**Kick-off: delivery robot for hotels**

Hotel groups want a wheeled robot that takes bagged goods from the desk to the room at night and rides the lifts alone. They buy centrally, on three-year leases, and house technicians with hand tools look after it. We plan 2,000 a year.

**Job**
- One locked compartment for 10 kg and at least 35 litres, with a clear opening of at least 280 × 220 mm. It opens itself for a guest who stands close.
- 0.9 m/s; ramps of 1:12; carpet strips of 5 mm at full speed, lift sills of 10 mm at 0.3 m/s.
- It must stop short of stairs, also on mopped stone (friction 0.25).
- 10 hours between charges at 45 W average, on our 25.6 V system. Existing docks touch the back at 86 and 112 mm above the floor.

**Limits**
- At most 480 wide, 550 deep and 1,100 mm high; 45 kg empty. It turns on the spot inside a 700 mm circle, so that it can leave a full lift.
- Compartment and screen lie 400 to 1,100 mm above the floor, for wheelchair users. Our software needs a 10.1 inch touch screen.

**Safety**
- A powered closure presses a hand with no more than 60 N.
- A push at the top of 20% of its weight must not tip it.
- Emergency stop to IEC 60947-5-1, in a 22 mm panel hole. Without power it stays put on a ramp, yet staff can wheel it away.
- Indoors, IP20.

**Service:** the electronics are reached with the robot on its wheels.

**Cost:** €2,900 ex works.

We have sheet-metal, machining, welding, painting and assembly shops, and regular suppliers of castings, forgings, mouldings, extrusions, springs, rubber, looms and circuit boards.

# The design

## What the brief means in newtons

I allow 40 kg empty for the load cases, so 50 kg or 490 N loaded.

- Ramp of 1:12: 490 × sin 4.8° = 41 N, plus about 10 N of rolling drag.
- Push at the lid: 20% of 392 N = 78 N, about 945 mm up.
- Sill: lifting two front casters 10 mm takes 2 × 80 N × 0.01 m = 1.6 J. At 0.3 m/s the robot carries 2.25 J.
- Knock on one caster from a 5 mm strip at full speed: I take 2.5 kN, an estimate to be tested.

## Wheels that turn inside 700 mm

The plan is 420 × 490 mm with rounded corners.

| Layout | Turning circle | Verdict |
|---|---|---|
| Two driven wheels in the middle, four corner casters | 588 mm | chosen |
| Driven axle 80 ahead of the middle, one rear caster | about 720 mm | too wide; topples forward at 392 × 80 / 945 = 33 N |
| Driven axle at the front, two rear casters | about 875 mm | too wide |

Six wheels on a rigid base would leave the driven pair hanging over a sill. Each driven wheel therefore sits on a trailing arm that lets it fall 19 mm and rise 13 mm. The spring is preloaded to 104 N, 53 mm from the pivot; the axle is at 89 mm. That gives 104 × 53 / 89 = 62 N at the tyre. With about 24 N of hub and arm, each tyre presses with 86 N, the pair with 172 N. The casters carry the rest and keep the scanner level.

**Drive.** 51 N on the ramp and 15 N to accelerate need 66 × 0.0695 / 2 = 2.3 N m a wheel. Bought hub motors give 3 N m rated, and need no gearbox, which serves the cost aim. The ramp needs a friction of 51 / 172 = 0.30 at most, as driving presses the tyres down.

**Stopping.** The arm's pivot is 46 mm up, so braking at a friction of 0.25 lightens each tyre to 86 / (1 + 0.25 × 46 / 89) = 76 N. The pair then brake with 38 N: 0.9² / (2 × 0.76) = 0.53 m without counting on drag, plus 0.09 m to react. Two drop sensors look at the floor 0.72 m ahead of the front casters. The rear pair look straight down, so reversing is held to 0.2 m/s.

**Standing still.** A spring-applied brake of 3 N m in each hub holds 2 × 3 / 0.0695 = 86 N. A button in the back of the lid, fed ahead of the power switch, opens both brakes while it is held.

## A door that stays inside the outline

| Door | Result |
|---|---|
| Hinged | sweeps some 400 mm toward the guest |
| Sliding up | needs its travel above the lid, where the screen is |
| Sliding down, outside a recessed lower panel | stays in the outline; chosen |

The bay floor is at 552 mm and the sill at 262 mm, so the door can drop 275 mm before its soft lower edge is 3 mm off the sill. Its seal then stands at 644 mm, under a lid at 894 mm. The opening is 250 mm high and at least 326 mm wide. The price is a threshold 92 mm above the bay floor, over which goods are lifted.

A single belt on one side would let so wide a door skew. One cross shaft drives a belt on each side, and each side runs on two carriages on a linear rail. The worm gearmotor gives 0.4 N m; a pulley moves the belt 40 mm a turn, so 0.4 × 2π / 0.04 = 63 N, at 150 rpm and 100 mm/s. The door weighs about 16 N. Current limits hold the drive to 50 N up and 30 N down. A hand then feels 50 − 16 = 34 N going up and 30 + 16 = 46 N going down, there through 10 mm of foam. A solenoid bolt locks the shut door without current.

## Seeing through one gap

The base shell ends at 214 mm and the sill starts at 236 mm. The laser scanner looks out between them. Four spacers of 20 mm diameter carry the body across this gap. They stand close to the posts over the casters, so the 3 mm top plate bends little. Two depth cameras share the gap, one looking down at the floor and one up at overhanging things.

## Pieces at 2,000 a year

| Pieces | Material, process | Reason |
|---|---|---|
| Shells, walls, door, liner, lid | PC-ABS, injection moulded | ribs, bosses and wells come free; the volume pays for the moulds |
| Bottom plate | S235, 4 mm, laser-cut | takes threads; weight lies low |
| Decks, shelf, tray, top frame | 5052, 2 to 3 mm, laser-cut, some folded | light, no tooling |
| Caster bridges | 5052, 4 mm, folded | stiff channel over the casters |
| Pivot brackets; blades, small brackets | S235, 3 mm; DC01, 1.5 to 2 mm; laser-cut, folded | thin, and thread well |
| Body posts | 6063, extruded | screw ports and hooks in the section |
| Wheel carriers | 6061, milled | bore, slot and threads need machining anyway |
| Round posts, bearing housings | 6061, turned | simple bar work |
| Cross shaft, pivot sleeves | stainless 303, turned | bright surfaces that need no plating |
| Seals, pads | foam, die-cut | flat, self-adhesive |

The covers have 3 mm walls, 1.8 mm ribs and mostly 0.6° draft. Mould halves that slide shut on each other mostly meet at 3° or more. In folded pieces, holes near a bend are drilled afterwards.

Hub motors, casters, gearmotor, rails, belts, latch, computer, scanner, cameras and screen are bought.

## Power and leads

The battery holds 25.6 V × 20 Ah = 512 Wh. The robot parks at 10% charge: 461 Wh / 45 W = 10.2 h. The pack lies between the wheels, where its 4.6 kg helps stability. Two strips in the rear shell meet the dock at 86 and 112 mm.

The stop button drops two drive relays in series and lets the brakes close. Trunk leads rise through grommets behind the scanner. The motor leads have loops for the springing. No lead runs to the door.

## Building it and opening it again

Bottom plate, bridges with casters, and wheel units come first. The top plate goes on with the springs slack, and a screw through it then loads each one. Next come battery on its hatch, body frame, door drive, lower panel, door, liner and lid. Side walls, rear panel, front shell and rear shell close it.

With the robot on its wheels, the rear panel uncovers controller and computer, the rear shell the power board and fuses, the front shell the wheel driver, and a side wall its belt and rail. Two screws hold each shell, driven from its own end. The rear one comes off first, as the front one's leads are unplugged at the power board.

## Check against the brief

| Target | Verdict |
|---|---|
| 10 kg, 35 litres | met: about 40 litres behind the bay's fence; 10 kg is in the ramp, sill and braking cases, and bends the 2 mm shelf, taken alone, with 98 × 342 / 4 = 8,400 N mm, or 34 MPa of the 160 that 5052-H32 bears |
| Opening 280 × 220 | met: 326 × 250 mm, behind a powered door that locks when shut; opening for a guest who stands close isn't shown: how scanner and cameras recognise one must be worked out |
| 0.9 m/s | met by the drive: 124 rpm at the wheel, where 150 W at 3 N m allow about 480; whether a knock at that speed is safe is to be tested |
| 1:12 ramp | torque met; grip to be tested, as a wet ramp at 0.25 falls just short; downhill, 38 N of braking then faces 41 N of pull, so stronger wheel springs and a lower speed must be worked out |
| 5 mm strips, 10 mm sills | to be tested; a 10 mm sill at full speed is misuse |
| Stop before stairs | met on paper, on the level: 0.62 of 0.72 m, and in reverse about 0.04 of the 0.056 m from the rear sensors to the trailing casters; to be tested |
| 10 h | met: 10.2 h with a new battery; after 3% of ageing it falls short, so the three-year lease needs a larger pack, and the larger base must make room for it between the bridges |
| Dock, screen | met: strips at 86 and 112 mm; 10.1 inch touch screen |
| 480 × 550 × 1,100 | 420 × 490 × 970 mm as drawn; to be checked again for the larger base with its contact strip |
| 700 mm circle | 588 mm as drawn; the larger base and its strip must be checked here too |
| 45 kg | estimated at 35 to 40 kg; to be weighed |
| Reach 400 to 1,100 | met: bay from 552, screen at about 960 mm |
| 60 N on a hand | 46 N steady, by current limit; the blow as the moving door and the geared rotor stop comes on top and must be worked out, with a slower door if it passes 60 N; to be tested |
| 20% push | **missed** |
| Stop; holding and release without mains or logic | stop button bought to the standard, for a 22 mm hole; holding met: 86 N against 41 N, where friction reaches 0.27, so a mopped ramp at 0.25 needs the stronger wheel springs; release met while the pack has charge, and 10% is kept for it; a flat pack needs 24 V on the charging strips, so a portable, current-limited supply that clips onto them comes with the robot, to be kept at the desk |
| IP20 | **missed**: vents are 4 mm wide, but the scanner's gap is 22 mm high and admits the 12.5 mm ball that IP20 stops; the open circuit boards need covers, then to be tested |
| Electronics reached on its wheels | met, with a hex key: controller, computer and power board from behind, the wheel driver from the front; a front shell screwed from below would need the robot raised |
| €2,900 | not costed; pieces, bought units and assembly must be priced before release; hub motors, moulded covers and untooled sheet serve it |

**The push.** The casters stand 143 mm from the middle, as far out as their swing allows. That gives 392 × 143 / 945 = 59 N before it topples, less what the lean on its springs costs, or 52 N with the casters turned inward, and the springs lift the first casters at about 33 N. A body of the full 480 mm would reach about 72 N, still short of 78 N, and would take more of the lift. Omni wheels, which don't swing, must therefore replace the casters in a larger base, touching the floor at least 0.2 × 945 = 189 mm out on every side, plus the lean; sills and drop sensors need a new check. The model below doesn't have this larger base yet, nor its larger pack and contact strip, the stronger wheel springs, the stop button's collar and the covers that IP20 needs; its release waits for all of them.

**Other trade-offs.** Changing the battery needs the robot raised, so a stand that lifts and holds it comes along. The stop button stands in the lid, about 950 mm above the floor; in the front shell it would sit at 146 mm, a stoop for a hand. The price is that a bag laid on the lid can press it, so it needs a collar that keeps bags off and still lets a palm in; the model has none yet. There is no bumper, so avoiding contact rests on the sensors. A contact strip round the base, left open where the dock touches, must cut the drive through the controller; wired like the stop button, it would strand the robot in a lift until someone touches the screen. On a wet floor it still rolls 0.53 m from full speed, so the safe speed is to be tested.

design.py (build123d, millimetres) builds the pieces and their assembly, and ends with product, the parts list, where each made piece names the folder of its shop programs. Its other words: bodies: what moves as one, the first standing still; joins: how the copies of a body hold; joints: a tree, each at 0 in the pose drawn; stops: copies that meet at the end of a range; couples: gears, screws, belts and cables; rolls: how it runs on the floor; springs: their two ends; cables: drawn only; order: each copy with the way it comes from, and how far; show: about six seconds of the product at work; along: threaded on before the wire is fixed; carries: the load of its use; yearly: how many are made in a year; spec: the ratings, loads, sizes and flows of such a product; drives: what moves each axis; tools: tool points with their payload. Part 1 of 4:

FILE: design.py
"""Hotel delivery robot: a sprung two-wheel base, one lit bay behind a door that slides down, a touch screen in the lid.

The door faces -y; "right" is +x. The covers share one plan, so their origin is the floor under its middle.
"""

import functools
import math

from build123d import *


# Plan and walls
BODY_W, BODY_D, BODY_R = 412, 482, 66
WALL, RIB, SEAM, DRAFT = 3, 1.8, 0.2, 0.6
CORNER = WALL / 2  # radius where two moulded walls meet inside
GAP = 0.5  # round the tall covers, for their shrinkage and growth
SLOPE = math.tan(math.radians(DRAFT))
SHUT_OFF = 3  # degrees, on edges where the halves of a mould slide shut on each other
SHUT_SLOPE = math.tan(math.radians(SHUT_OFF))
FRONT = -BODY_D / 2
CLEAR = {3: 3.4, 4: 4.5, 5: 5.5, 6: 6.6}  # clearance holes by thread
PITCH = {3: 0.5, 4: 0.7, 5: 0.8, 6: 1.0}
CLINCH = {4: (5.4, 7.9, 2), 6: (8.7, 11, 4)}  # clinch nuts by thread: hole, outside, height
CLINCH_HOLE, STANDOFF_HOLE = CLINCH[4][0], 4.2  # for M4 clinch nuts and M3 clinch standoffs
SMALL_BOSS, LARGE_BOSS = (6.4, 2.3), (8.4, 3.3)  # outside and pilot, for tapping screws 2.9 and 4.2

# Base shells
BASE_BOTTOM, BASE_TOP, BASE_LEAN = 25, 214, 1.5
BASE_TOP_R, BASE_BOTTOM_R = 8, 10
LAP = 4  # the halves overlap at the sides
DECK_OPENING, DEPTH_NOTCH = (354, 392, 40), (66, -224)  # the lower depth camera looks up through the notch
UNDER_OPENING, UNDER_LEVEL_Y = (377, 449, 48.5), -176  # the sloping underside passes BASE_BOTTOM at this y
ARCH_Z = (20, 33)  # the bottom flange is cut back where the casters swing
LUG_Z, LUG_W, LUG_PLAY, GATE_Y, GATE_Z = 24, 24, 0.3, -226, 23
SHELL_LUGS = [(s * x, y) for s in (1, -1) for x, y in ((76, -217), (180, -88))]  # they slide under the bottom plate
SKIRT_SCREWS = [(x, 50) for x in (-34, 34)]  # each shell's, driven from its own end
SONAR_Z, SONAR_PITCH, SONAR_D, SONAR_SCREWS, SONAR_Y = 185, 25, 15, 56, -231
LIGHT_Z, LIGHT_H, LIGHT_START, LIGHT_END, LENS_T = 155, 16, 73, -184, 2.5
GROOVE_R = 1  # radius round the floor of the lens's groove
TAB_W, TAB_T, TAB_Y = 12, 2, (-238, -228)  # the lens's tab, which carries its gate; its width is at the tip
LIGHT_BOARD, LIGHT_HOLES, LED_ROW = (110, 32), [(-50, -11), (50, -11)], 7
LIGHT_BOARD_X, LIGHT_BOARD_Y = 121, -217
INSET_SIZE, INSET_Z, INSET_Y = (130, 92), 112, -231  # recess for the charging strips
CONTACT_SIZE, CONTACT_Z, CONTACT_SCREWS, CONTACT_BOSS = (100, 10, 9), (112, 86), 70, (7, 4)
ROCKER_Z, ROCKER_HOLE, RECEPTACLE_L = 143, (19, 12.7), 19

# Chassis
PLATE_T, BOTTOM_T, PLATE_Z, PLATE_SIZE = 3, 4, 27, (376, 448, 48)
PLATE_TOP = PLATE_Z + BOTTOM_T
PLATE_CORNER, EDGE_BREAK = 2, 0.3  # a hand meets the cut edges of bottom plate and floor plate
TOP_PLATE_Z, TOP_PLATE_SIZE, SONAR_NOTCH = 191, (400, 474, 62), (52, 217)  # its edge backs the shells; the notch: width, from y
TRACK, TYRE_D, TYRE_W, RIM_D = 320, 139, 45, 114
AXLE_Z, AXLE_D, AXLE_FLATS, AXLE_BORE = TYRE_D / 2, 15, 12, 8.5
WHEEL_NOTCH = (134.5, 146)  # from x, length
CARRIER_X, CARRIER_W, CARRIER_TOP, CARRIER_KNEE, CARRIER_TAIL, CARRIER_NOSE = 118, 25, 75, -52, 24, 10
PIVOT_Y, PIVOT_Z, PIVOT_D, PIVOT_PLAY, PIVOT_FLOAT = -89, 46, 10, 0.06, 0.7  # the float takes up the scatter of the folded bracket
DROOP, BUMP = -12, 8.7  # degrees: the wheel falls 19 and rises 13
BUSH_D, BUSH_L, BUSH_FLANGE = 13, 10, (16, 1.5)
CHEEK_Y, CHEEK_H, CHEEK_HOLE, CHEEK_SCREW_Y = (-102, -32), 26, 6.1, (-93, -42)
CAP_SIZE, CAP_SCREWS = (25, 44, 8), 28
# 7.5 N/mm and 104 N on the arm, with the wheel's own weight, put 86 N on each tyre, and still 58 N at the foot of a ramp.
# The casters keep 55% of the empty weight, and the springs right the body with 240 N m/rad against gravity's 127
SPRING_Y, SPRING_WIRE, SPRING_D, SPRING_COILS, SPRING_FREE, SPRING_FITTED = -36, 3, 27, 8, 89, 75
SEAT_FLANGE, SEAT_SPIGOT, SEAT_STEM, SEAT_HOLE = (28, 4), (20, 8), (12, 51), (6.2, 20)
BUMP_BUFFER, DROOP_BUFFER, DROOP_BUFFER_Y = (20, 15), (16, 5), 12
SIDE_POST_Y = 50
# the casters stand as far out as their swing allows inside the shell
CASTER_X, CASTER_Y, CASTER_D, CASTER_W, CASTER_TRAIL, CASTER_H, CASTER_HOLE = 143, 165, 65, 22, 18, 93, 106
CASTER_PLATE, CASTER_SCREWS = (60, 60, 2.5), [(x, y) for x in (-23, 23) for y in (-23, 23)]
OPEN_CORNER = (92, 128)  # the bottom plate ends here, beside each caster
BRIDGE_L, BRIDGE_W, BRIDGE_FLANGE, BRIDGE_LEG, BRIDGE_FOOT = 356, 80, 32, 100, 19
BRIDGE_T, BRIDGE_BEND, BRIDGE_HAUNCH = 4, 5, 8
BRIDGE_SCREWS = [(x, y) for x in (-38, 38) for y in (-53, 53)]
BRIDGE_TOP = CASTER_H + BRIDGE_T
BRIDGE_STANDOFFS, STANDOFF_H = [(x, y) for x in (-70, 70) for y in (-25, 25)], 10
DECK_POST_D = 16
BATTERY_SIZE = (150, 200, 120)
STRAP_Y, STRAP_W, STRAP_T, STRAP_FOOT, STRAP_SCREW_X, PAD_T, PAD_FITTED = 66, 24, 1.5, 20, 89, 6, 4
HATCH_SIZE, HATCH_OPENING, HATCH_NOTCH = (204, 200, 8), (158, 202), (196, 28)
HATCH_SCREWS = [(x, y) for x in (-90, 90) for y in (-91, 0, 91)]
CLIP_X, CLIP_Y, CLIP_DROP = 85, -18, 6
DROP_X, DROP_Y, DROP_SCREWS, DROP_HOLE = 61, 203, 26, 12  # the rear pair look straight down; it reverses at 0.2 m/s only
LOOKOUT_X, LOOKOUT_Y, LOOKOUT_TILT, LOOKOUT_RISE = 150, -188, 20, 11
LOOKOUT_BRACKET, LOOKOUT_FEET, LOOKOUT_NOTCH = (34, 28, 20), [(x, 19) for x in (-9, 9)], (38, LOOKOUT_Y + 11)
# Two depth cameras look out through the gap, across each other, and leave it clear for the scanner from z 212 to 233.
# The upper one, in the sill, sees the floor from 150 to 1080 before the shell; the lower one, sunk in the deck, sees what overhangs, 14 to 35 degrees up
DEPTH_DOWN_Y, DEPTH_UP_Y, DEPTH_TILT, DEPTH_RISE = -199, -190, 30, 9.5
DEPTH_SIZE, DEPTH_SCREWS = (60, 17, 12), 40
DEPTH_BRACKET, DEPTH_FEET = (56, 26, 16), [(x, 20) for x in (-16, 16)]
DEPTH_DOWN_NOTCH, DEPTH_UP_WINDOW = (124, DEPTH_DOWN_Y - 1), (64, 24, 2)  # in the floor plate: width, from y; in the top plate
USB_SHELL, USB_GRIP, USB_PINCH = (8.3, 2.5, 6.5), (12, 6.5, 20), 0.05  # USB Type-C plug; the socket's springs pinch its shell
LIDAR_Y, LIDAR_SCREWS = -136, [(x, y) for x in (-28, 28) for y in (-28, 28)]
# the spacers stand close to the deck posts, so that the top plate hardly bends; the front pair leave the scanner its half circle ahead
SPACERS, SPACER_D = [(x, y) for x in (-155, 155) for y in (-122, CASTER_Y)], 20
RISER_Y, RISER_HOLE, RISER_BORE = 176, 36, 28
TAP_DEPTH = 15

# Sill and walls
SILL_Z, SILL_TOP, SILL_R = 236, 262, 3
SILL_BOSSES = [(-120, -198), (120, -198), (-184, 50), (184, 50), (0, 221)]
FLOOR_TOP = SILL_Z + PLATE_T
JAMB_Y, SLOT_X, SLOT_Z = -180, (184, 197), (300, 884)
WALL_TOP, REAR_SEAM_X = 894, 150
PANEL_HALF, PANEL_Y, PANEL_R, PANEL_END = 183, -229, 40, -182
PANEL_SCREW_X, PANEL_SCREW_Y, PANEL_SCREW_Z = (40, 70), -207, (308, 522)  # the lower pair lie above the cross shaft and beside its motor
PANEL_LUG_W, PANEL_GUSSET = 30, (24, 34)
WALL_SCREW_Z, WALL_TAB = (340, 580, 830), (133, 20)  # the tab: from x, height
HOOK_Y, HOOK_WASHER, HOOK_SLIDE, HOOK_PLAY = -54.5, (25, 4.3, 1.5), 8, 0.2
REAR_SCREW_X, REAR_SCREW_Z = 140, (300, 620, 870)
VENT_Z, VENT_SIZE, VENT_PITCH, VENT_COUNT = (300, 490), (4, 40), 10, 17
SPEAKER_Z, SPEAKER_SCREWS, SPEAKER_Y = 395, 64, 226

# Bay
BAY_FLOOR, BAY_HALF, BAY_BACK, BAY_R, JAMB_R = 552, 165.5, 197, 25, 9
LINER_BOSSES = [(x, y) for x in (-110, 110) for y in (-120, 60)]
LINER_RIB_PITCH, LINER_SCREW_HOLE = 60, 3.8
LINER_TOP = WALL_TOP - 1.8  # it stands on the shelf and stays clear of the lid, however it shrinks
SPRUE_D, SPRUE_HOLE = 5, 12  # the stub of the liner's sprue hangs over a hole in the shelf
FENCE_Y, FENCE_H = -167, 40  # keeps goods off the door, and makes the floor a tray for spills

# Frame
POST_X, POST_T, POST_H = 172, 4, WALL_TOP - FLOOR_TOP
POST_FACE = POST_X + POST_T
POST_FRONT, POST_REAR, POST_LIP, POST_LIP_X = -175, -70, 3, 187
FIN_X, FIN_L = 188, 10
HOOK_X = FIN_X - HOOK_PLAY
PORT_D, PORT_HOLE = 10, 4.2
FRONT_PORTS = [(POST_X + PORT_D / 2, POST_FRONT + PORT_D / 2), (POST_X + PORT_D / 2, POST_REAR - PORT_D / 2)]
CORNER_Y, CORNER_LEG, CORNER_R = 226, 55, 12
CORNER_PORTS = [(PORT_D / 2 - POST_T, PORT_D / 2 - CORNER_LEG), (PORT_D / 2 - CORNER_LEG, PORT_D / 2 - POST_T)]
PORTS = [(s * x, y) for s in (1, -1) for x, y in FRONT_PORTS + [(POST_FACE + u, CORNER_Y + v) for u, v in CORNER_PORTS]]
SHEET_T = 2
SHELF_Z, SHELF_BACK, SHELF_FLANGE, SHELF_SCREW_Y, SHELF_SCREW_Z = 540, 202, 52, (-86, 190), (500, 522)
TRAY_Y, TRAY_W, TRAY_FLANGE = 130, 260, 26
TRAY_SCREWS = [(x, TRAY_Y - 17) for x in (-112, 112)]
TRAY_PORT = (100, 290)
CONTROL_AT, CONTROL_SIZE = (66, 405), (110, 130)
CONTROL_HOLES = [(x, y) for x in (-50, 50) for y in (-60, 60)]
COMPUTER_AT, COMPUTER_SIZE = (-62, 420), (104, 130, 30)
COMPUTER_HOLES = [(x, y) for x in (-40, 40) for y in (-71, 71)]
POWER_SIZE, PCB_T = (160, 96), 1.6

# Door
DOOR_H, DOOR_SHUT, DOOR_TRAVEL, DOOR_DROP = 366, 916, 275, 180
DOOR_END, DOOR_CAP, DOOR_LIP = -182, 22, 8
DOOR_RIB_PITCH, DOOR_RAMP = 32, 80
DOOR_EDGE_T = 10  # the soft strip under its lip
DOOR_Z = DOOR_SHUT - DOOR_DROP - DOOR_H
SOFFIT_Z, SOFFIT_Y = 918, (-207, -183)  # the rim steps down to the walls between these

# Door drive
BLADE_X, BLADE_T, BLADE_BEND, BLADE_H, BLADE_RISE = 189, 2, 1.5, 300, 31
BLADE_FRONT, BLADE_BACK, BLADE_EDGE, EAR_BACK, EAR_H = -192, -134, 200, -95, 30
BLADE_Z = DOOR_Z + BLADE_RISE
BLADE_LOW = BLADE_Z + DOOR_DROP - DOOR_TRAVEL
DOOR_SCREW_X, DOOR_SCREW_Z, DOOR_SCREW_HOLE = 196, (50, 115, 185, 250), 3.8  # the wide holes let the door settle between the blades
RAIL_Y, RAIL_SIZE, RAIL_PITCH = -149, (12, 8, 570), 25  # MGN12
CARRIAGE_SIZE, CARRIAGE_THREAD, CARRIAGE_Z = (27, 10, 45), 3.5, (25, 275)  # MGN12H
CARRIAGE_SCREWS = [(y, z) for y in (-10, 10) for z in (-10, 10)]
RAIL_MID = BLADE_LOW + (BLADE_H + DOOR_TRAVEL) / 2
RAIL_SCREW_Z = [RAIL_MID + k * RAIL_PITCH for k in (-11, -5, 0, 5, 11)]
BUFFER_D = 12
BUFFER_Z = [RAIL_MID + s * (RAIL_SIZE[2] + BUFFER_D) / 2 for s in (-1, 1)]
SHAFT_Y, SHAFT_Z, SHAFT_D, SHAFT_END, SHAFT_SHOULDER, JOURNAL_D, FLAT = -118, 286, 10, 195, 164.5, 8, 0.5
HOUSING_D, HOUSING_SPIGOT, HOUSING_FLANGE, HOUSING_SCREWS = 44, 26, 3, 35
BEARING_D, BEARING_W, BEARING_X = 22, 7, 165  # 608
BELT_PITCH, BELT_W, BELT_T, BELT_X, BELT_LENGTH, PULLEY_TEETH = 2, 6, 0.7, 180.6, 800, 20  # GT2; BELT_T is the backing
BELT_TOOTH = 0.8
PULLEY_R, PULLEY_X, PULLEY_SCREW_X = 6.11, 179.3, 191.5
DOOR_PER_TURN = BELT_PITCH * PULLEY_TEETH
IDLER_Z = SHAFT_Z + (BELT_LENGTH - DOOR_PER_TURN) / 2
IDLER_PLATE, IDLER_SCREWS, IDLER_TRAVEL = (20, 62, 3), (22, 42), 6
CLAMP_SCREWS, CLAMP_H = [(-131.5, 8), (-131.5, 22)], 9.4
SWITCH_Y, SWITCH_Z, SWITCH_SCREWS = -101, (BLADE_LOW, BLADE_LOW + DOOR_TRAVEL + EAR_H), (13, 21)
SWITCH_LEAD_Z, LEAD_HOLE, LEAD_BORE = (420, 465), 16, 12  # the grommet passes the switch's plug
LATCH_Y, LATCH_Z, LATCH_SIZE, LATCH_SCREWS = -101, 518, (20, 28, 48), [(0, -10), (0, 10)]
BOLT_D, BOLT_HOLE, BOLT_OUT, BOLT_STROKE, BOLT_PLAY, TAIL_W = 8, 8.5, 14, 10, 1, 12
TAIL_L = BLADE_Z + DOOR_DROP - LATCH_Z - BOLT_D / 2 - BOLT_PLAY
MOTOR_X, MOTOR_SCREWS, MOTOR_HUB_X = 110, [(y, z) for y in (-12, 30) for z in (-11, 11)], 72
MOTOR_FEET, MOTOR_FLOAT = [(MOTOR_X + 15, SHAFT_Y + y) for y in (-12, 34)], 2

# Lid
LID_FLARE, RIM_TOP, LID_EDGE, LID_EDGE_RISE, LID_BLEND = 4, 942, 945, 3, 2
LID_FRONT = FRONT - LID_FLARE
BAND_HALF, DESK_ANGLE, DESK_START = 136, 4, 946
DESK_SLOPE = math.tan(math.radians(DESK_ANGLE))
BAND_ARCH = [(80, 968.4), (110, 969.5), (140, 969), (170, 966.5), (200, 962), (225, 957), (250, 950.5)]  # y, z behind the screen
LIP_START, COVE_RISE = 150, (0.5, 1.4)  # inside the cover: x where its lips begin; how far the front and rear coves climb in 4
SCREEN_Y, SCREEN_WINDOW, SCREEN_LIT = -32, (232, 134), (223, 125)
SCREEN_GLASS, SCREEN_BODY, SCREEN_BOX = (248, 150, 1.5), (236, 142, 6), (130, 70, 11)
GASKET_T, GASKET_FITTED = 2, 1.4
CRADLE_T, CRADLE_W, CRADLE_HALF, CRADLE_EAR, CRADLE_SCREW_X, CRADLE_SCREW_Y = 1.5, 200, 78, 22, 85, 14
CAMERA_Y, CAMERA_D, CAMERA_WINDOW_T, CAMERA_SCREWS, CAMERA_Z = -201, 20, 1.5, 36, 934
STOP_AT, STOP_HOLE, STOP_L = (90, -165), 22.3, 35  # 22 mm panel hole, IEC 60947-5-1
MIC_Y, MIC_RING, MIC_HOLE, MIC_SCREWS, MIC_Z = 104, 72, 2, 46, 959
MIC_CAPSULE = (6, 4)
LID_WELLS, WELL_TOP = [(x, y) for x in (-146, 146) for y in (-140, 165)], 932
LAMP_Y, LAMP_WINDOW, DIFFUSER_SIZE, LAMP_Z = -120, (80, 14), (90, 24, 2), 909
HARNESS_AT, HARNESS_HOLE = (60, 215), 18
TOP_FRAME_SIZE, TOP_FRAME_WINDOW = (372, 234, 52), (320, -156, 196)
RELEASE_Z, RELEASE_D, RELEASE_HOLE, RELEASE_L = 920, 19, 19.5, 32  # the brake release button in the back of the rim
DOOR_SEAL_T = 3.2

# Sockets on the two large boards, from each board's middle
POWER_SOCKETS = {
    "battery": (-52, 41), "charge": (-29, 42), "switch": (-15, 42), "stop": (15, 42), "front sonar": (30, 42), "rear sonar": (44, 42), "left rear drop": (58, 42), "right rear drop": (72, 42),
    "body": (-9, 28), "signals": (19, 28), "left drop": (44, 28), "right drop": (58, 28), "battery bus": (74, -9), "wheel bus": (74, 6),
    "left light": (16, -6), "right light": (26, -6), "left brake": (35, -6), "right brake": (43, -6), "wheels": (50, -40), "release": (-16, -3),
}
CONTROL_SOCKETS = {
    "body": (28, -57), "signals": (-10, -58), "door": (-48, -32), "open switch": (-48, -12), "shut switch": (-48, 2), "latch": (-48, 16),
    "computer": (48, -5), "link": (48, 15), "lamp": (0, 58),
}
LIGHT_SOCKET = (0, -9)


def across(y):
    """The plane at y that faces the front: its axes are x and z."""
    return Plane.XZ.offset(-y)


def beside(x):
    """The plane at x that faces right: its axes are y and z."""
    return Plane.YZ.offset(x)


def level(z):
    return Plane.XY.offset(z)


def downward(z):
    """The plane at z that faces down: its axes are -x and y."""
    return Plane((0, 0, z), x_dir=(-1, 0, 0), z_dir=(0, 0, -1))


def slanted(tilt, rise=0):
    """The plane that faces the back, tipped up by tilt, with its origin so far up the slope: its axes are -x and the slope."""
    a = math.radians(tilt)
    return Plane((0, -rise * math.sin(a), rise * math.cos(a)), x_dir=(-1, 0, 0), z_dir=(0, math.cos(a), math.sin(a)))


def desk_z(y):
    return DESK_START + (y - LID_FRONT) * DESK_SLOPE


def desk(y, depth=0):
    """The sloping top of the lid at y, or a plane so deep under it."""
    return Plane((0, y, desk_z(y)), x_dir=(1, 0, 0), z_dir=(0, -DESK_SLOPE, 1)).offset(-depth)


def pair(pitch, v=0):
    return [(-pitch / 2, v), (pitch / 2, v)]


def shifted(spots, u, v):
    return [(a + u, b + v) for a, b in spots]


def oblong(plane, w, h, r=0, at=((0, 0),)):
    """Rectangles with corners of r; r = h / 2 gives slots."""
    with BuildSketch(plane) as sketch:
        with Locations(*at):
            if math.isclose(2 * r, min(w, h)):
                SlotOverall(max(w, h), min(w, h), rotation=90 * (h > w))
            elif r:
                RectangleRounded(w, h, r)
            else:
                Rectangle(w, h)
    return sketch.sketch


def span(plane, u0, u1, v0, v1, r=0):
    return oblong(plane, u1 - u0, v1 - v0, r, [((u0 + u1) / 2, (v0 + v1) / 2)])


def discs(plane, d, at=((0, 0),)):
    with BuildSketch(plane) as sketch:
        with Locations(*at):
            Circle(d / 2)
    return sketch.sketch


def outline(plane, points, radius=0, corners=()):
    """A polygon, with the listed corners rounded."""
    with BuildSketch(plane) as sketch:
        with BuildLine():
            Polyline(*points, close=True)
        make_face()
        if radius:
            fillet([sketch.vertices().sort_by_distance((*points[k], 0))[0] for k in corners], radius)
    face = sketch.sketch.face()
    return face if face.normal_at().dot(plane.z_dir) > 0 else -face


def plan(z, inset=0):
    return oblong(level(z), BODY_W - 2 * inset, BODY_D - 2 * inset, BODY_R - inset)


def holes(plane, d, at=((0, 0),), depth=20):
    """Holes to so far on both sides of the plane."""
    extrude(discs(plane, d, at), amount=depth, both=True, mode=Mode.SUBTRACT)


def cones(plane, d0, d1, length, at=((0, 0),), mode=Mode.ADD):
    with Locations(plane):
        with Locations(*at):
            Cone(d0 / 2, d1 / 2, length, align=(Align.CENTER, Align.CENTER, Align.MIN), mode=mode)


def bosses(plane, at, size, length, pilot, within=None):
    """Drafted screw bosses: the plane holds their ends and faces the wall that they stand on."""
    with BuildPart() as posts:
        cones(plane, size[0], size[0] + 2 * length * SLOPE, length, at)
        if within:
            add(within, mode=Mode.INTERSECT)
    add(posts.part)
    cones(plane, size[1], size[1] - pilot * SLOPE, pilot, at, Mode.SUBTRACT)


def tapped(plane, d, depth, at=((0, 0),)):
    """Blind threads into the face that lies in the plane, drilled three pitches deeper."""
    core, drilled = d - PITCH[d], depth + 3 * PITCH[d]
    extrude(discs(plane, d, at), amount=-depth, mode=Mode.SUBTRACT)
    extrude(discs(plane, core, at), amount=-drilled, mode=Mode.SUBTRACT)


def folded(plane, points, t, r):
    """The section of a bent sheet whose middle runs through the points; r is the inside radius."""
    ways = [(Vector(b) - Vector(a)).normalized() for a, b in zip(points, points[1:])]
    lefts = [Vector(-w.Y, w.X) for w in ways]
    mitres = [lefts[0], *((a + b) / (1 + a.dot(b)) for a, b in zip(lefts, lefts[1:])), lefts[-1]]
    sides = {s: [Vector(p) + m * (s * t / 2) for p, m in zip(points, mitres)] for s in (1, -1)}
    with BuildSketch(plane) as sketch:
        with BuildLine():
            Polyline(*sides[-1], *sides[1][::-1], close=True)
        make_face()
        for k in range(1, len(points) - 1):
            inner = 1 if ways[k - 1].cross(ways[k]).Z > 0 else -1
            for side, radius in ((inner, r), (-inner, r + t)):
                fillet(sketch.vertices().sort_by_distance(sides[side][k])[0], radius)
    return sketch.sketch


def turned(points):
    """A body of revolution about z from its half section (r, z)."""
    revolve(outline(Plane.XZ, points), Axis.Z)


def creases(part, edges):
    """Those of the edges at which two faces meet at an angle."""
    normals = {edge: [] for edge in edges}
    for face in part.faces():
        for edge in face.edges():
            if edge in normals:
                normals[edge].append(face.normal_at(edge @ 0.5))
    return [edge for edge, ways in normals.items() if ways[0].get_angle(ways[-1]) > 10]


def mirrored(part):
    with BuildPart() as other:
        add(mirror(part, Plane.YZ, mode=Mode.PRIVATE))
    return other.part


# ---------------------------------------------------------------- covers


@functools.cache
def base_body(inset=0.0):
    """The front half of the base, drawn in by inset and running past the seam. It tapers toward the front for its mould."""
    half, nose, past = BODY_W / 2 - inset, FRONT + inset, 20
    with BuildPart() as body:
        corners = [(half + past * SLOPE, past), (-half - past * SLOPE, past), (-half - nose * SLOPE, nose), (half + nose * SLOPE, nose)]
        extrude(outline(level(BASE_TOP), corners, BODY_R - inset, (2, 3)), amount=10 - BASE_TOP, taper=BASE_LEAN)
        # top and bottom follow the draft
        split(bisect_by=Plane((0, UNDER_LEVEL_Y, BASE_BOTTOM + inset), z_dir=(0, SLOPE, 1)), keep=Keep.TOP)
        split(bisect_by=Plane((0, 0, BASE_TOP - inset), z_dir=(0, -SLOPE, 1)), keep=Keep.BOTTOM)
        split(bisect_by=across(past / 2), keep=Keep.TOP)
        for end, radius in ((-1, BASE_TOP_R), (0, BASE_BOTTOM_R)):
            rim = body.faces().sort_by(Axis.Z)[end].edges().sort_by(Axis.Y)[:-1]
            fillet(rim, radius - inset)
    return body.part


def deck_opening(front):
    """It widens toward the seam by the shut-off angle."""
    half, nose, r, past = DECK_OPENING[0] / 2, -DECK_OPENING[1] / 2, DECK_OPENING[2], 20
    wide, narrow = half + past * SHUT_SLOPE, half + nose * SHUT_SLOPE
    with BuildSketch(level(BASE_TOP - 10)) as opening:
        add(outline(level(0), [(wide, past), (-wide, past), (-narrow, nose), (narrow, nose)], r, (2, 3)))
        if front:
            w, y = DEPTH_NOTCH[0] / 2, DEPTH_NOTCH[1]
            add(outline(level(0), [(w - y * SHUT_SLOPE, 0), (y * SHUT_SLOPE - w, 0), (-w, y), (w, y)], 2, (2, 3)))
    return opening.sketch


def caster_arches():
    (low, high), spots = ARCH_Z, pair(2 * CASTER_X, -CASTER_Y)
    with BuildPart() as arches:
        cones(level(low), CASTER_HOLE + 2 * (high - low) * SLOPE, CASTER_HOLE, high - low, spots)
    return arches.part


def base_shell(front):
    """What both halves share: wall, deck rim, bottom flange with its lugs, two screw wells, half of the lap, and the sonar's seat."""
    with BuildPart() as lugs:
        extrude(oblong(level(LUG_Z), LUG_W, 18, 5, [(x, y - 2) for x, y in SHELL_LUGS[::2]]), amount=PLATE_Z - LUG_PLAY - LUG_Z)
        extrude(oblong(level(LUG_Z), 20, LUG_W, 4, [(x + math.copysign(2, x), y) for x, y in SHELL_LUGS[1::2]]), amount=PLATE_Z - LUG_PLAY - LUG_Z)
        extrude(oblong(level(BASE_BOTTOM + 1.5), BODY_W, BODY_D) - oblong(level(BASE_BOTTOM + 1.5), *UNDER_OPENING), amount=WALL, mode=Mode.SUBTRACT)
        extrude(oblong(level(GATE_Z), 14, 2.4, 0, [(0, GATE_Y)]), amount=WALL + 1)  # stub of the gate
    with BuildPart() as wells:
        # two wells reach in to the caster bridge, so that the shell comes off with the robot on its wheels
        cones(across(-SKIRT_SEAT), 14, 14.8, BODY_D / 2 - SKIRT_SEAT, SKIRT_SCREWS)
        add(base_body(1.5), mode=Mode.INTERSECT)
    with BuildPart() as lap:
        extrude(oblong(across(-SEAM if front else -LAP - SEAM), 2 * BODY_W, 4 * BASE_TOP), amount=-30)
        add(base_body(WALL / 2 + SEAM / 2 if front else WALL / 2 - SEAM / 2), mode=Mode.SUBTRACT if front else Mode.INTERSECT)
    with BuildPart() as shell:
        add(base_body())
        add(base_body(WALL), mode=Mode.SUBTRACT)
        add(lap.part, mode=Mode.SUBTRACT)
        split(bisect_by=across(LAP if front else 0), keep=Keep.TOP)
        extrude(deck_opening(front), amount=20, mode=Mode.SUBTRACT)
        extrude(oblong(level(0), *UNDER_OPENING), amount=PLATE_TOP, mode=Mode.SUBTRACT)
        add(caster_arches(), mode=Mode.SUBTRACT)
        add(lugs.part)
        add(wells.part)
        cones(across(-SKIRT_SEAT - WALL), 9.4, 10.2, BODY_D / 2 - SKIRT_SEAT, SKIRT_SCREWS, Mode.SUBTRACT)
        holes(across(-SKIRT_SEAT), CLEAR[4], SKIRT_SCREWS, 5)
        bosses(across(SONAR_Y + 2), pair(SONAR_SCREWS, SONAR_Z), SMALL_BOSS, 10, 8.6)
        holes(across(FRONT), SONAR_D + 2 * SEAM, pair(SONAR_PITCH, SONAR_Z), 6)
    return shell.part


def light_zone(grow=0.0):
    """The room of the right light strip: from the front round the corner, with round ends."""
    h = LIGHT_H + 2 * grow
    with BuildPart() as ends:
        extrude(span(beside(0), FRONT - 30, LIGHT_END + grow, LIGHT_Z - h / 2 - 0.2, LIGHT_Z + h / 2 + 0.2, h / 2), amount=BODY_W)
    with BuildPart() as zone:
        # it narrows toward the back by the draft
        extrude(span(across(FRONT - 1), LIGHT_START - grow, BODY_W, LIGHT_Z - h / 2, LIGHT_Z + h / 2, h / 2), amount=-80, taper=DRAFT)
        add(ends.part, mode=Mode.INTERSECT)
    return zone.part


def layer(zone, outer, inner, radius=0):
    """What lies in the zone between two depths under the base's skin, rounded round its inner face."""
    with BuildPart() as part:
        add(zone)
        if outer is not None:
            add(base_body(outer), mode=Mode.INTERSECT)
        add(base_body(inner), mode=Mode.SUBTRACT)
        if radius:
            fillet(creases(part.part, part.edges(Select.LAST).filter_by(lambda edge: base_body(inner).distance_to(edge @ 0.5) < 0.01)), radius)
    return part.part


LIGHT_SCREWS = [(s * LIGHT_BOARD_X + u, LIGHT_Z - LED_ROW + v) for s in (1, -1) for u, v in LIGHT_HOLES]
LIGHT_WINDOW = (100, 8, 4, pair(2 * (LIGHT_START + 57), LIGHT_Z))
TAB_ROOT_Z = LIGHT_Z - LIGHT_H / 2 + (TAB_Y[0] - FRONT + 1) * SLOPE
TAB_TIP_Z = TAB_ROOT_Z - (TAB_Y[1] - TAB_Y[0]) * SLOPE
TAB_NOTCH = (TAB_W + 2, 6, 0.8, pair(2 * LIGHT_BOARD_X, LIGHT_Z - (LIGHT_H + SEAM) / 2 + 3))


def make_front_shell():
    ledge, groove = layer(light_zone(2.5), 1.0, LENS_T + 2), layer(light_zone(SEAM), None, LENS_T, GROOVE_R)
    with BuildPart() as shell:
        add(base_shell(True))
        # grooves for the light strips, with windows to their LEDs
        add([ledge, mirrored(ledge)])
        fillet(creases(shell.part, shell.edges(Select.NEW)), GROOVE_R)
        add([groove, mirrored(groove)], mode=Mode.SUBTRACT)
        extrude(oblong(across(-205), *LIGHT_WINDOW), amount=40, mode=Mode.SUBTRACT)
        extrude(oblong(across(-205), *TAB_NOTCH), amount=40, mode=Mode.SUBTRACT)
        bosses(across(LIGHT_BOARD_Y), LIGHT_SCREWS, SMALL_BOSS, 24, 11, base_body(1.0))
    return shell.part


CONTACT_HOLES = [spot for z in CONTACT_Z for spot in pair(CONTACT_SCREWS, z)]
CONTACT_MIDDLES = [(0, z) for z in CONTACT_Z]
SKIRT_SEAT = CASTER_Y + BRIDGE_W / 2


def make_rear_shell():
    # built facing the front like the other half, with the recess for the charging strips
    w, h = INSET_SIZE
    with BuildPart() as recess:
        extrude(oblong(across(INSET_Y + WALL), w + 5, h + 5, 10.5, [(0, INSET_Z)]), amount=12, taper=-DRAFT)
        add(base_body(1.5), mode=Mode.INTERSECT)
    with BuildPart() as shell:
        add(base_shell(False))
        add(recess.part)
        extrude(oblong(across(INSET_Y), w, h, 8, [(0, INSET_Z)]), amount=12, taper=-5, mode=Mode.SUBTRACT)
        holes(across(INSET_Y), CLEAR[3], CONTACT_HOLES, 5)
        holes(across(INSET_Y), CONTACT_BOSS[0] + 2 * SEAM, CONTACT_MIDDLES, 5)
        extrude(oblong(across(INSET_Y), *ROCKER_HOLE, 0, [(0, ROCKER_Z)]), amount=5, both=True, mode=Mode.SUBTRACT)
    return shell.part


def tab_plan():
    """The right lens's tab from above, carried on to the front. Its sides lean by the shut-off angle."""
    x, tip, half = LIGHT_BOARD_X, TAB_Y[1], TAB_W / 2
    wide = half + (tip - FRONT) * SHUT_SLOPE
    return outline(level(0), [(x - wide, FRONT), (x + wide, FRONT), (x + half, tip), (x - half, tip)])


@functools.cache
def make_right_light_lens():
    # a tab reaches through the groove's floor, so that the gate's vestige stands free inside the shell
    (root, tip), lean = TAB_Y, TAB_ROOT_Z - TAB_TIP_Z
    with BuildPart() as tab:
        extrude(outline(beside(0), [(root, TAB_ROOT_Z), (tip, TAB_TIP_Z), (tip, TAB_TIP_Z + TAB_T - lean), (root, TAB_ROOT_Z + TAB_T)]), amount=BODY_W)
        extrude(tab_plan(), amount=LIGHT_Z, mode=Mode.INTERSECT)
    with BuildPart() as lens:
        add(layer(light_zone(), 0.0, LENS_T, GROOVE_R))
        add(tab.part)
    return lens.part


def make_left_light_lens():
    return mirrored(make_right_light_lens())


def panel_gussets(lugs):
    (length, h), y = PANEL_GUSSET, lugs[0][1]
    with BuildPart() as gussets:
        ribs = [spot for x, _ in lugs for spot in shifted(pair(PANEL_LUG_W - 6), x, y + length / 2)]
        extrude(oblong(level(SILL_TOP), RIB, length, 0, ribs), amount=h, taper=DRAFT)
        extrude(outline(beside(0), [(y - 1, SILL_TOP), (y + length, SILL_TOP), (y - 1, SILL_TOP + h)]), amount=BODY_W, both=True, mode=Mode.INTERSECT)
    return gussets.part


def make_sill():
    under = SILL_TOP - WALL
    with BuildPart() as room:
        extrude(plan(SILL_Z, WALL - 0.2), amount=under - SILL_Z, taper=DRAFT)
        fillet(room.edges().group_by(Axis.Z)[-1], CORNER)
    with BuildPart() as sill:
        extrude(plan(SILL_Z, -0.2), amount=SILL_TOP - SILL_Z, taper=DRAFT)
        fillet(sill.edges().group_by(Axis.Z)[-1], SILL_R)
        add(room.part, mode=Mode.SUBTRACT)
        bosses(level(FLOOR_TOP), SILL_BOSSES, LARGE_BOSS, under - FLOOR_TOP + 1, under - FLOOR_TOP)
        # one opening for the equipment and the four posts
        side = [(198, POST_FRONT - 1), (198, POST_REAR + FIN_L + 2), (166, POST_REAR + FIN_L + 2), (166, 168), (185, 168), (185, 214), (166, 233), (118, 233), (118, 208)]
        extrude(outline(level(under - 2), side + [(-x, y) for x, y in side[::-1]], 2, range(2 * len(side))), amount=WALL + 3, mode=Mode.SUBTRACT)
        # gusseted lugs for the lower panel, notched from above
        tall, lugs = PANEL_SCREW_Z[0] + 7 - SILL_TOP, pair(2 * PANEL_SCREW_X[0], PANEL_SCREW_Y + WALL / 2)
        extrude(oblong(level(SILL_TOP), PANEL_LUG_W, WALL, 0, lugs), amount=tall, taper=DRAFT)
        add(panel_gussets(lugs))
        for x, _ in lugs:
            z, r = PANEL_SCREW_Z[0], CLEAR[4] / 2
            notch = [(x - r, z - r), (x + r, z - r), (x + r + 0.3, z + 10), (x - r - 0.3, z + 10)]
            extrude(outline(across(PANEL_SCREW_Y), notch, r - 0.2, (0, 1)), amount=5, both=True, mode=Mode.SUBTRACT)
    return sill.part


def wall_ring(z0, z1):
    """The upright skin of the body between two heights."""
    extrude(plan(z0), amount=z1 - z0)
    extrude(plan(z0, WALL), amount=z1 - z0, mode=Mode.SUBTRACT)


@functools.cache
def body_prism(inset):
    with BuildPart() as prism:
        extrude(plan(-10, inset), amount=1000)
    return prism.part


WALL_SCREWS, WALL_HOOKS = ([(u, z) for z in WALL_SCREW_Z] for u in (REAR_SCREW_X, HOOK_Y))


@functools.cache
def wall_moulding():
    """The right wall as it leaves its mould."""
    z0, z1, inside, tip = SILL_TOP + GAP, WALL_TOP - GAP, BODY_W / 2 - WALL, POST_LIP_X + GAP
    lean, (end, h), root = (inside - tip) * SLOPE, WALL_TAB, POST_FACE + WALL
    with BuildPart() as tabs:
        section = [(end, CORNER_Y), (root, CORNER_Y), (root, CORNER_Y + WALL + (root - REAR_SCREW_X) * SLOPE), (end, CORNER_Y + WALL + (end - REAR_SCREW_X) * SLOPE)]
        extrude(outline(level(z0), section), amount=z1 - z0)
        extrude(oblong(beside(end), h, h, 0, [(CORNER_Y, z) for z in WALL_SCREW_Z]), amount=root - end, taper=-5, mode=Mode.INTERSECT)
        add(body_prism(1), mode=Mode.INTERSECT)
    with BuildPart() as wall:
        wall_ring(z0, z1)
        extrude(span(level(z0), REAR_SEAM_X + GAP, BODY_W, JAMB_Y, BODY_D), amount=z1 - z0, mode=Mode.INTERSECT)
        # the return at the front edge, cut back for the door's slot
        edge = [(inside + 1, JAMB_Y), (inside + 1, JAMB_Y + WALL), (tip, JAMB_Y + WALL - lean), (tip, JAMB_Y + lean)]
        extrude(outline(level(z0), edge), amount=z1 - z0)
        extrude(span(across(JAMB_Y), SLOT_X[0] - 10, SLOT_X[1], *SLOT_Z, 3), amount=5, both=True, mode=Mode.SUBTRACT)
        # tabs that lie on the back of the rear post, bosses, and ribs that bear on the front post's fin
        add(tabs.part)
        bosses(beside(HOOK_X), WALL_HOOKS, LARGE_BOSS, inside - HOOK_X + 1, inside - HOOK_X)
        extrude(oblong(beside(inside), 240, RIB, 0, [(44, z) for z in range(320, 880, 104)]), amount=FIN_X + POST_LIP + HOOK_PLAY - inside, taper=DRAFT)
    return wall.part


@functools.cache
def make_right_wall():
    """Three washers hook it behind the front post's fin. With the rear panel off and three screws out, it slides back and lifts away."""
    with BuildPart() as wall:
        add(wall_moulding())
        holes(across(CORNER_Y), CLEAR[4], WALL_SCREWS, WALL + 1)
    return wall.part


def make_left_wall():
    return mirrored(make_right_wall())


REAR_SCREWS = [spot for z in REAR_SCREW_Z for spot in pair(2 * REAR_SCREW_X, z)]
SPEAKER_HOLES = [(0, SPEAKER_Z)] + [(r * math.cos(k * math.tau / n), SPEAKER_Z + r * math.sin(k * math.tau / n)) for r, n in ((8, 6), (16, 12)) for k in range(n)]


def make_rear_panel():
    # the service panel
    z0, z1, back = SILL_TOP + GAP, WALL_TOP - GAP, BODY_D / 2
    with BuildPart() as panel:
        wall_ring(z0, z1)
        extrude(span(level(z0), GAP - REAR_SEAM_X, REAR_SEAM_X - GAP, 0, BODY_D), amount=z1 - z0, mode=Mode.INTERSECT)
        # wells for its screws
        cones(across(back - 1), 14.6, 14, back - 1 - CORNER_Y, REAR_SCREWS)
        cones(across(back), 10, 9.4, back - CORNER_Y - WALL, REAR_SCREWS, Mode.SUBTRACT)
        holes(across(back), CLEAR[4], REAR_SCREWS)
        extrude(oblong(across(back - WALL), 230, RIB, 0, [(0, z) for z in (270, 445, 560, 670, 780, 885)]), amount=7, taper=DRAFT)
        # vents and speaker
        vents = [((k - (VENT_COUNT - 1) / 2) * VENT_PITCH, z) for z in VENT_Z for k in range(VENT_COUNT)]
        extrude(oblong(across(back), *VENT_SIZE, VENT_SIZE[0] / 2, vents), amount=WALL, mode=Mode.SUBTRACT)
        holes(across(back), 3.5, SPEAKER_HOLES, 5)
        bosses(Plane((0, SPEAKER_Y, SPEAKER_Z), x_dir=(1, 0, 0), z_dir=(0, 1, 0)), pair(SPEAKER_SCREWS), SMALL_BOSS, back - SPEAKER_Y - 2, back - SPEAKER_Y - WALL)
    return panel.part


def panel_body(inset=0.0):
    """The lower front panel as a solid, drawn in by inset."""
    with BuildPart() as body:
        half = PANEL_HALF - inset
        extrude(span(across(PANEL_END), -half, half, SILL_TOP - 40, BAY_FLOOR - inset), amount=PANEL_END - PANEL_Y - inset, taper=DRAFT)
        fillet(body.faces().sort_by(Axis.Y)[0].edges().filter_by(Axis.Z), PANEL_R - inset)
    return body.part


PANEL_SCREWS = [spot for x, z in zip(PANEL_SCREW_X, PANEL_SCREW_Z) for spot in pair(2 * x, z)]
LUG_LEAN = round((PANEL_SCREW_Z[0] - SILL_TOP) * SLOPE, 2)


def make_lower_panel():
    inside = PANEL_Y + WALL
    with BuildPart() as room:
        add(panel_body(WALL))
        fillet(room.faces().sort_by(Axis.Z)[-1].edges().sort_by(Axis.Y)[:-1], CORNER)
    with BuildPart() as panel:
        add(panel_body())
        add(room.part, mode=Mode.SUBTRACT)
        split(bisect_by=level(SILL_TOP + GAP), keep=Keep.TOP)
        # bosses and ribs
        for y, spots in ((PANEL_SCREW_Y + LUG_LEAN, PANEL_SCREWS[:2]), (PANEL_SCREW_Y, PANEL_SCREWS[2:])):
            bosses(across(y), spots, LARGE_BOSS, y - inside + 1, y - inside)
        extrude(oblong(across(inside), 280, RIB, 0, [(0, z) for z in (268, 340, 410, 480)]), amount=-7, taper=DRAFT)
    return panel.part


def door_room(past=5):
    """What is hollow between the door's top cap and bottom lip. Behind these it runs on past both edges."""
    cap, lip, y = FRONT + DOOR_CAP, FRONT + DOOR_LIP, FRONT - 2
    low, high = WALL, DOOR_H - WALL - 0.2
    with BuildPart() as behind:
        add(body_prism(WALL).moved(Pos(0, 0, -past)))
        side = [(lip, -past), (0, -past), (0, DOOR_H + past), (cap, DOOR_H + past), (cap, DOOR_H / 2), (lip, DOOR_H / 2)]
        extrude(outline(beside(0), side), amount=BODY_W, both=True, mode=Mode.INTERSECT)
    with BuildPart() as room:
        add(body_prism(WALL))
        extrude(outline(beside(0), [(y, low), (0, low + y * SLOPE), (0, high - y * SLOPE), (y, high)]), amount=BODY_W, both=True, mode=Mode.INTERSECT)
        for end in (0, -1):
            fillet(room.faces().sort_by(Axis.Z)[end].edges().sort_by(Axis.Y)[:-1], CORNER)
        add(behind.part)
    return room.part


DOOR_SCREWS = [spot for z in DOOR_SCREW_Z for spot in pair(2 * DOOR_SCREW_X, BLADE_RISE + z)]


def make_door():
    """z = 0 is its bottom edge. The top corners follow the step in the lid's rim."""
    y, knee = FRONT - 2, SOFFIT_Y[0] - 1
    side = [(y, 0.15), (FRONT + DOOR_LIP, 0), (DOOR_END, 0), (DOOR_END, DOOR_H - DOOR_END + knee), (knee, DOOR_H), (y, DOOR_H + (y - knee) * SLOPE)]
    lip, cap = FRONT + DOOR_LIP, FRONT + DOOR_CAP
    ramp = [(y, 0), (lip, 0), (lip, DOOR_H - DOOR_RAMP), (cap, DOOR_H - WALL), (cap, DOOR_H), (y, DOOR_H)]
    with BuildPart() as ribs:
        spots = [(k * DOOR_RIB_PITCH, DOOR_H / 2) for k in range(-5, 6)]
        extrude(oblong(across(FRONT + WALL), RIB, DOOR_H - WALL, 0, spots), amount=WALL - DOOR_CAP, taper=DRAFT)
        extrude(outline(beside(0), ramp), amount=BODY_W, both=True, mode=Mode.INTERSECT)
        add(body_prism(1.5), mode=Mode.INTERSECT)
    with BuildPart() as door:
        add(body_prism(0))
        extrude(outline(beside(0), side, 8, (4,)), amount=BODY_W, both=True, mode=Mode.INTERSECT)
        add(door_room(), mode=Mode.SUBTRACT)
        # bosses, and upright ribs that rise to the cap's edge at 10 degrees, so that the cap pushes goods back and can't land on them
        bosses(across(BLADE_FRONT), DOOR_SCREWS, SMALL_BOSS, 22, 9.5, body_prism(1.5))
        add(ribs.part)
    return door.part


def bay_room(out=0.0):
    """The inside of the bay and all before its jambs, grown by out. It narrows toward the floor."""
    half, back, jamb, far = BAY_HALF + out, BAY_BACK + out, JAMB_Y + 1.6 + out, 2 * BODY_W
    side = [(far, -far), (far, jamb), (half, jamb), (half, back)]
    with BuildSketch(level(WALL_TOP)) as top:
        with BuildLine():
            Polyline(*side, *[(-x, y) for x, y in side[::-1]], close=True)
        make_face()
        fillet(top.vertices().group_by(Axis.Y)[-1], BAY_R + out)
        fillet([v for v in top.vertices() if abs(abs(v.X) - half) < 0.01 and v.Y < 0], JAMB_R - out)
    with BuildPart() as room:
        extrude(top.sketch, amount=BAY_FLOOR - out - WALL_TOP, taper=0.52)
        fillet(room.edges().group_by(Axis.Z)[0].filter_by(lambda edge: edge.center().Y > FRONT), CORNER + out)
    return room.part


LINER_EDGE = [(SLOT_X[0] - SEAM - (WALL_TOP - z) * SLOPE, z) for z in (SHELF_Z, LINER_TOP)]  # x and z of the right jamb's free edge


def make_bay_liner():
    under, edge = BAY_FLOOR - WALL, PANEL_END + SEAM
    with BuildPart() as fence:
        extrude(oblong(level(BAY_FLOOR), BODY_W, WALL, 0, [(0, FENCE_Y)]), amount=FENCE_H, taper=DRAFT)
        fillet(fence.edges().filter_by(Axis.X).group_by(Axis.Z)[-1], 0.8)
    with BuildPart() as room:
        add(bay_room())
        add(fence.part, mode=Mode.SUBTRACT)
        fillet(room.edges().sort_by_distance((0, FENCE_Y, BAY_FLOOR))[:2], CORNER)
    with BuildPart() as liner:
        add(bay_room(WALL))
        add(room.part, mode=Mode.SUBTRACT)
        split(bisect_by=across(edge), keep=Keep.BOTTOM)
        extrude(outline(across(0), LINER_EDGE + [(-x, z) for x, z in LINER_EDGE[::-1]]), amount=BODY_D, both=True, mode=Mode.INTERSECT)
        # ribs and bosses that stand on the shelf
        rows = [(0, k * LINER_RIB_PITCH + LINER_RIB_PITCH / 2) for k in range(-3, 3)]
        extrude(oblong(level(under), 300, RIB, 0, rows), amount=SHELF_Z - under, taper=DRAFT)
        extrude(oblong(level(under), RIB, 340, 0, [(v, u) for u, v in rows[1:-1]]), amount=SHELF_Z - under, taper=DRAFT)
        bosses(level(SHELF_Z), LINER_BOSSES, SMALL_BOSS, under - SHELF_Z + 1, under - SHELF_Z)
        cones(level(SHELF_Z), SPRUE_D, SPRUE_D + 0.4, under - SHELF_Z + 1)  # stub of the sprue
    return liner.part

def rim_body(inset=0.0):
    """The lid's rim as a solid, drawn in by inset: it flares upward, and steps up over the door."""
    flare = math.degrees(math.atan(LID_FLARE / (RIM_TOP - WALL_TOP)))
    (y0, y1), shift = SOFFIT_Y, inset * math.tan(math.pi / 8)
    step = [(-BODY_D, SOFFIT_Z + inset), (y0 + shift, SOFFIT_Z + inset), (y1 + shift, WALL_TOP + inset), (BODY_D, WALL_TOP + inset), (BODY_D, 1000), (-BODY_D, 1000)]
    with BuildPart() as body:
        extrude(plan(RIM_TOP, inset - LID_FLARE), amount=WALL_TOP - RIM_TOP - 2, taper=flare)
        extrude(outline(beside(0), step, 5, (1, 2)), amount=BODY_W, both=True, mode=Mode.INTERSECT)
    return body.part


LAMP_SCREWS = [(u, LAMP_Y + LED_ROW - v) for u, v in LIGHT_HOLES]
RIM_LEAN = LID_FLARE / (RIM_TOP - WALL_TOP)
RELEASE_FACE = Plane((0, BODY_D / 2 + (RELEASE_Z - WALL_TOP) * RIM_LEAN, RELEASE_Z), x_dir=(-1, 0, 0), z_dir=(0, 1, -RIM_LEAN))


@functools.cache
def rim_moulding():
    """The lid's rim as it leaves its mould."""
    floor = WALL_TOP + WALL
    with BuildPart() as room:
        add(rim_body(WALL))
        sides = room.faces().filter_by(lambda face: abs(face.normal_at().Z) < 0.2)
        bottom = room.faces().filter_by(lambda face: face.normal_at().Z < -0.2).edges()
        fillet(sides.edges().filter_by(lambda edge: edge in bottom), CORNER)
    with BuildPart() as rim:
        add(rim_body())
        add(room.part, mode=Mode.SUBTRACT)
        # wells for the cover's screws, holes for the posts and leads, the lamp's window and bosses
        cones(level(floor), 17, 15, WELL_TOP - floor, LID_WELLS)
        fillet(rim.edges(Select.LAST).filter_by(GeomType.CIRCLE).group_by(Axis.Z)[0], CORNER)
        cones(level(WALL_TOP), 12.2, 10.2, WELL_TOP - WALL - WALL_TOP, LID_WELLS, Mode.SUBTRACT)
        holes(level(WELL_TOP), CLEAR[4], LID_WELLS, 5)
        holes(level(WALL_TOP), CLEAR[5], PORTS, WALL + 0.5)
        cones(level(floor), HARNESS_HOLE + 3.6, HARNESS_HOLE + 3.4, WALL, [HARNESS_AT])
        holes(level(floor), HARNESS_HOLE, [HARNESS_AT], 5)
        extrude(oblong(level(WALL_TOP), *LAMP_WINDOW, 3, [(0, LAMP_Y)]), amount=WALL, mode=Mode.SUBTRACT)
        bosses(downward(LAMP_Z), LAMP_SCREWS, SMALL_BOSS, LAMP_Z - floor + 1, LAMP_Z - floor)
    return rim.part


def make_lid_rim():
    with BuildPart() as rim:
        add(rim_moulding())
        holes(RELEASE_FACE, RELEASE_HOLE, depth=WALL + 1)
    return rim.part


@functools.cache
def lid_body(inset=0.0):
    """The lid's cover as a solid, drawn in by inset: a raised band between two creases, and a hollow sweep down to each side."""
    stations = [(y, desk_z(y)) for y in range(int(LID_FRONT) - 5, 60, 30)] + BAND_ARCH
    half, low = BODY_W / 2 + LID_FLARE + 2, RIM_TOP - 20
    sections = []
    for y, crown in stations:
        edge = LID_EDGE - 0.5 + LID_EDGE_RISE * (y - LID_FRONT) / (-2 * LID_FRONT)
        sweep = [(BAND_HALF + (half - BAND_HALF) * t, edge + (crown - edge) * (0.3 * (1 - t) + 0.7 * (1 - t) ** 3) - inset) for t in (0, 0.15, 0.3, 0.5, 0.75, 1)]
        with BuildSketch(across(y)) as section:
            with BuildLine():
                right, left = Spline(*sweep), Spline(*[(-x, z) for x, z in sweep])
                Line(right @ 0, left @ 0)
                Polyline(left @ 1, (-half, low), (half, low), right @ 1)
            make_face()
        sections.append(section.sketch)
    with BuildPart() as body:
        loft(sections)
        start = RIM_TOP - 10 * bool(inset)
        extrude(plan(start, inset - LID_FLARE - (RIM_TOP - start) * math.tan(math.radians(3))), amount=50, taper=3, mode=Mode.INTERSECT)
    return body.part


def cradle_end(s):
    """y and z of the top of the screen cradle where its front (-1) or rear (1) ear begins."""
    point = desk(SCREEN_Y, WALL + GASKET_FITTED + SCREEN_GLASS[2] + SCREEN_BODY[2]).from_local_coords((0, s * CRADLE_HALF))
    return point.Y, point.Z


CRADLE_SCREWS = [(x, cradle_end(s)[0] + s * CRADLE_SCREW_Y, cradle_end(s)[1]) for s in (-1, 1) for x in (-CRADLE_SCREW_X, CRADLE_SCREW_X)]
MIC_HOLES = [(MIC_RING / 2 * math.sin(k * math.tau / 6), MIC_Y + MIC_RING / 2 * math.cos(k * math.tau / 6)) for k in range(6)]


def lid_room():
    """What is hollow under the cover: between its lips at the sides, and between its skirts at the ends, with the corners rounded."""
    with BuildPart() as inside:
        extrude(plan(RIM_TOP - 20, WALL + 2 - LID_FLARE), amount=60, taper=DRAFT)
        extrude(oblong(level(RIM_TOP - 20), 2 * LIP_START, 2 * BODY_D), amount=60)
    with BuildPart() as room:
        add(lid_body(WALL))
        add(inside.part, mode=Mode.INTERSECT)
        ceiling = room.edges().filter_by(lambda edge: min(v.Z for v in edge.vertices()) > RIM_TOP - WALL)
        ends = [edge.center() for edge in ceiling.filter_by(lambda edge: abs(edge.center().X) < 1).sort_by(Axis.Y)]
        fillet(ceiling.filter_by(lambda edge: abs(edge.center().X) > LIP_START + 1), CORNER)
        # a cove across each end of the band
        for end, inward, rise in zip(ends, (1, -1), COVE_RISE):
            cove = [(end.Y + inward * u, end.Z + v) for u, v in ((4, rise), (0, -0.1), (-0.5, -4), (-1, rise + 0.5))]
            extrude(outline(beside(0), cove, CORNER, (1,)), amount=BAND_HALF - 1, both=True, mode=Mode.SUBTRACT)
    return room.part


def make_lid_cover():
    core = lid_body(1.5)
    with BuildPart() as lip:
        extrude(plan(RIM_TOP - WALL, WALL + 0.6 - LID_FLARE), amount=WALL, taper=-DRAFT)
        extrude(oblong(level(RIM_TOP - WALL), 2 * LIP_START, 2 * BODY_D), amount=WALL, mode=Mode.SUBTRACT)
    with BuildPart() as ducts:
        cones(level(MIC_Z + MIC_CAPSULE[1]), 2 * MIC_HOLE + 1, 2 * MIC_HOLE + 1.2, 10, MIC_HOLES)
        add(core, mode=Mode.INTERSECT)
    with BuildPart() as cover:
        add(lid_body())
        skirt = cover.faces().filter_by(lambda face: abs(face.normal_at().Z) < 0.1)
        fillet(skirt.edges().filter_by(lambda edge: min(v.Z for v in edge.vertices()) > RIM_TOP + 1 and edge.center().Y < 1), LID_BLEND)
        add(lip.part)  # locates it in the rim
        add(lid_room(), mode=Mode.SUBTRACT)
        # bosses for the rim, the screen's cradle, the camera and the microphones
        for spots, pilot in ((LID_WELLS[::2], 15), (LID_WELLS[1::2], 23.5)):
            bosses(level(WELL_TOP), spots, LARGE_BOSS, 40, pilot, core)
        for _, y, z in CRADLE_SCREWS[::2]:
            bosses(level(z), pair(2 * CRADLE_SCREW_X, y), SMALL_BOSS, 20, 7.4, core)
        bosses(level(CAMERA_Z), pair(CAMERA_SCREWS, CAMERA_Y), SMALL_BOSS, 20, 11, core)
        bosses(level(MIC_Z), pair(MIC_SCREWS, MIC_Y), SMALL_BOSS, 20, 7.2, core)
        # ducts from the pinholes down to the capsules
        add(ducts.part)
        # windows
        extrude(oblong(desk(SCREEN_Y, WALL + 0.5), *SCREEN_WINDOW, 2), amount=WALL + 1, taper=-8, mode=Mode.SUBTRACT)
        cones(desk(CAMERA_Y, CAMERA_WINDOW_T), CAMERA_D + 0.2, CAMERA_D + 0.7, 2, mode=Mode.SUBTRACT)
        holes(level(desk_z(CAMERA_Y)), 14, [(0, CAMERA_Y)], 5)
        holes(level(desk_z(MIC_Y)), MIC_HOLE, MIC_HOLES, 10)
        # the stop button
        holes(desk(STOP_AT[1]), STOP_HOLE, [(STOP_AT[0], 0)], 5)
    return cover.part


# ---------------------------------------------------------------- small pieces of the outside


def make_camera_window():
    with BuildPart() as window:
        extrude(discs(level(0), CAMERA_D), amount=CAMERA_WINDOW_T)
    return window.part


def make_lamp_diffuser():
    with BuildPart() as diffuser:
        extrude(oblong(level(0), *DIFFUSER_SIZE[:2], 3), amount=DIFFUSER_SIZE[2])
    return diffuser.part


def make_door_seal():
    """The soft edge on the door's cap: open-cell foam, which the lid squeezes by 30%. y = 0 is its straight back edge."""
    back = FRONT + DOOR_CAP
    with BuildPart() as seal:
        extrude(oblong(level(0), BODY_W - 2, BODY_D - 2, BODY_R - 1, [(0, -back)]), amount=DOOR_SEAL_T)
        extrude(span(level(0), -SLOT_X[0], SLOT_X[0], -DOOR_CAP - 5, 0), amount=DOOR_SEAL_T, mode=Mode.INTERSECT)
    return seal.part


def make_door_edge():
    """The soft edge under the door's lip, in the door's colour: only foam comes down on a finger that lies on the sill."""
    with BuildPart() as edge:
        extrude(plan(0), amount=DOOR_EDGE_T)
        extrude(plan(0, DOOR_LIP), amount=DOOR_EDGE_T, mode=Mode.SUBTRACT)
        split(bisect_by=across(DOOR_END), keep=Keep.TOP)
    return edge.part


def make_screen_gasket():
    with BuildPart() as gasket:
        extrude(oblong(level(0), *SCREEN_GLASS[:2], 3), amount=GASKET_T)
        extrude(oblong(level(0), SCREEN_WINDOW[0] + 2, SCREEN_WINDOW[1] + 2, 2), amount=GASKET_T, mode=Mode.SUBTRACT)
    return gasket.part


STRIP_SIZE = (10, 2, SLOT_Z[1] - SLOT_Z[0] + 10)


def make_slot_strip():
    with BuildPart() as strip:
        extrude(oblong(level(0), *STRIP_SIZE[:2]), amount=STRIP_SIZE[2])
    return strip.part


# ---------------------------------------------------------------- chassis

CASTERS = [(s * CASTER_X, e * CASTER_Y) for e in (-1, 1) for s in (1, -1)]
SIDE_POSTS, SPRINGS = pair(2 * CARRIER_X, SIDE_POST_Y)[::-1], pair(2 * CARRIER_X, SPRING_Y)[::-1]
CHEEK_FEET = [(s * CARRIER_X, y) for s in (1, -1) for y in CHEEK_SCREW_Y]
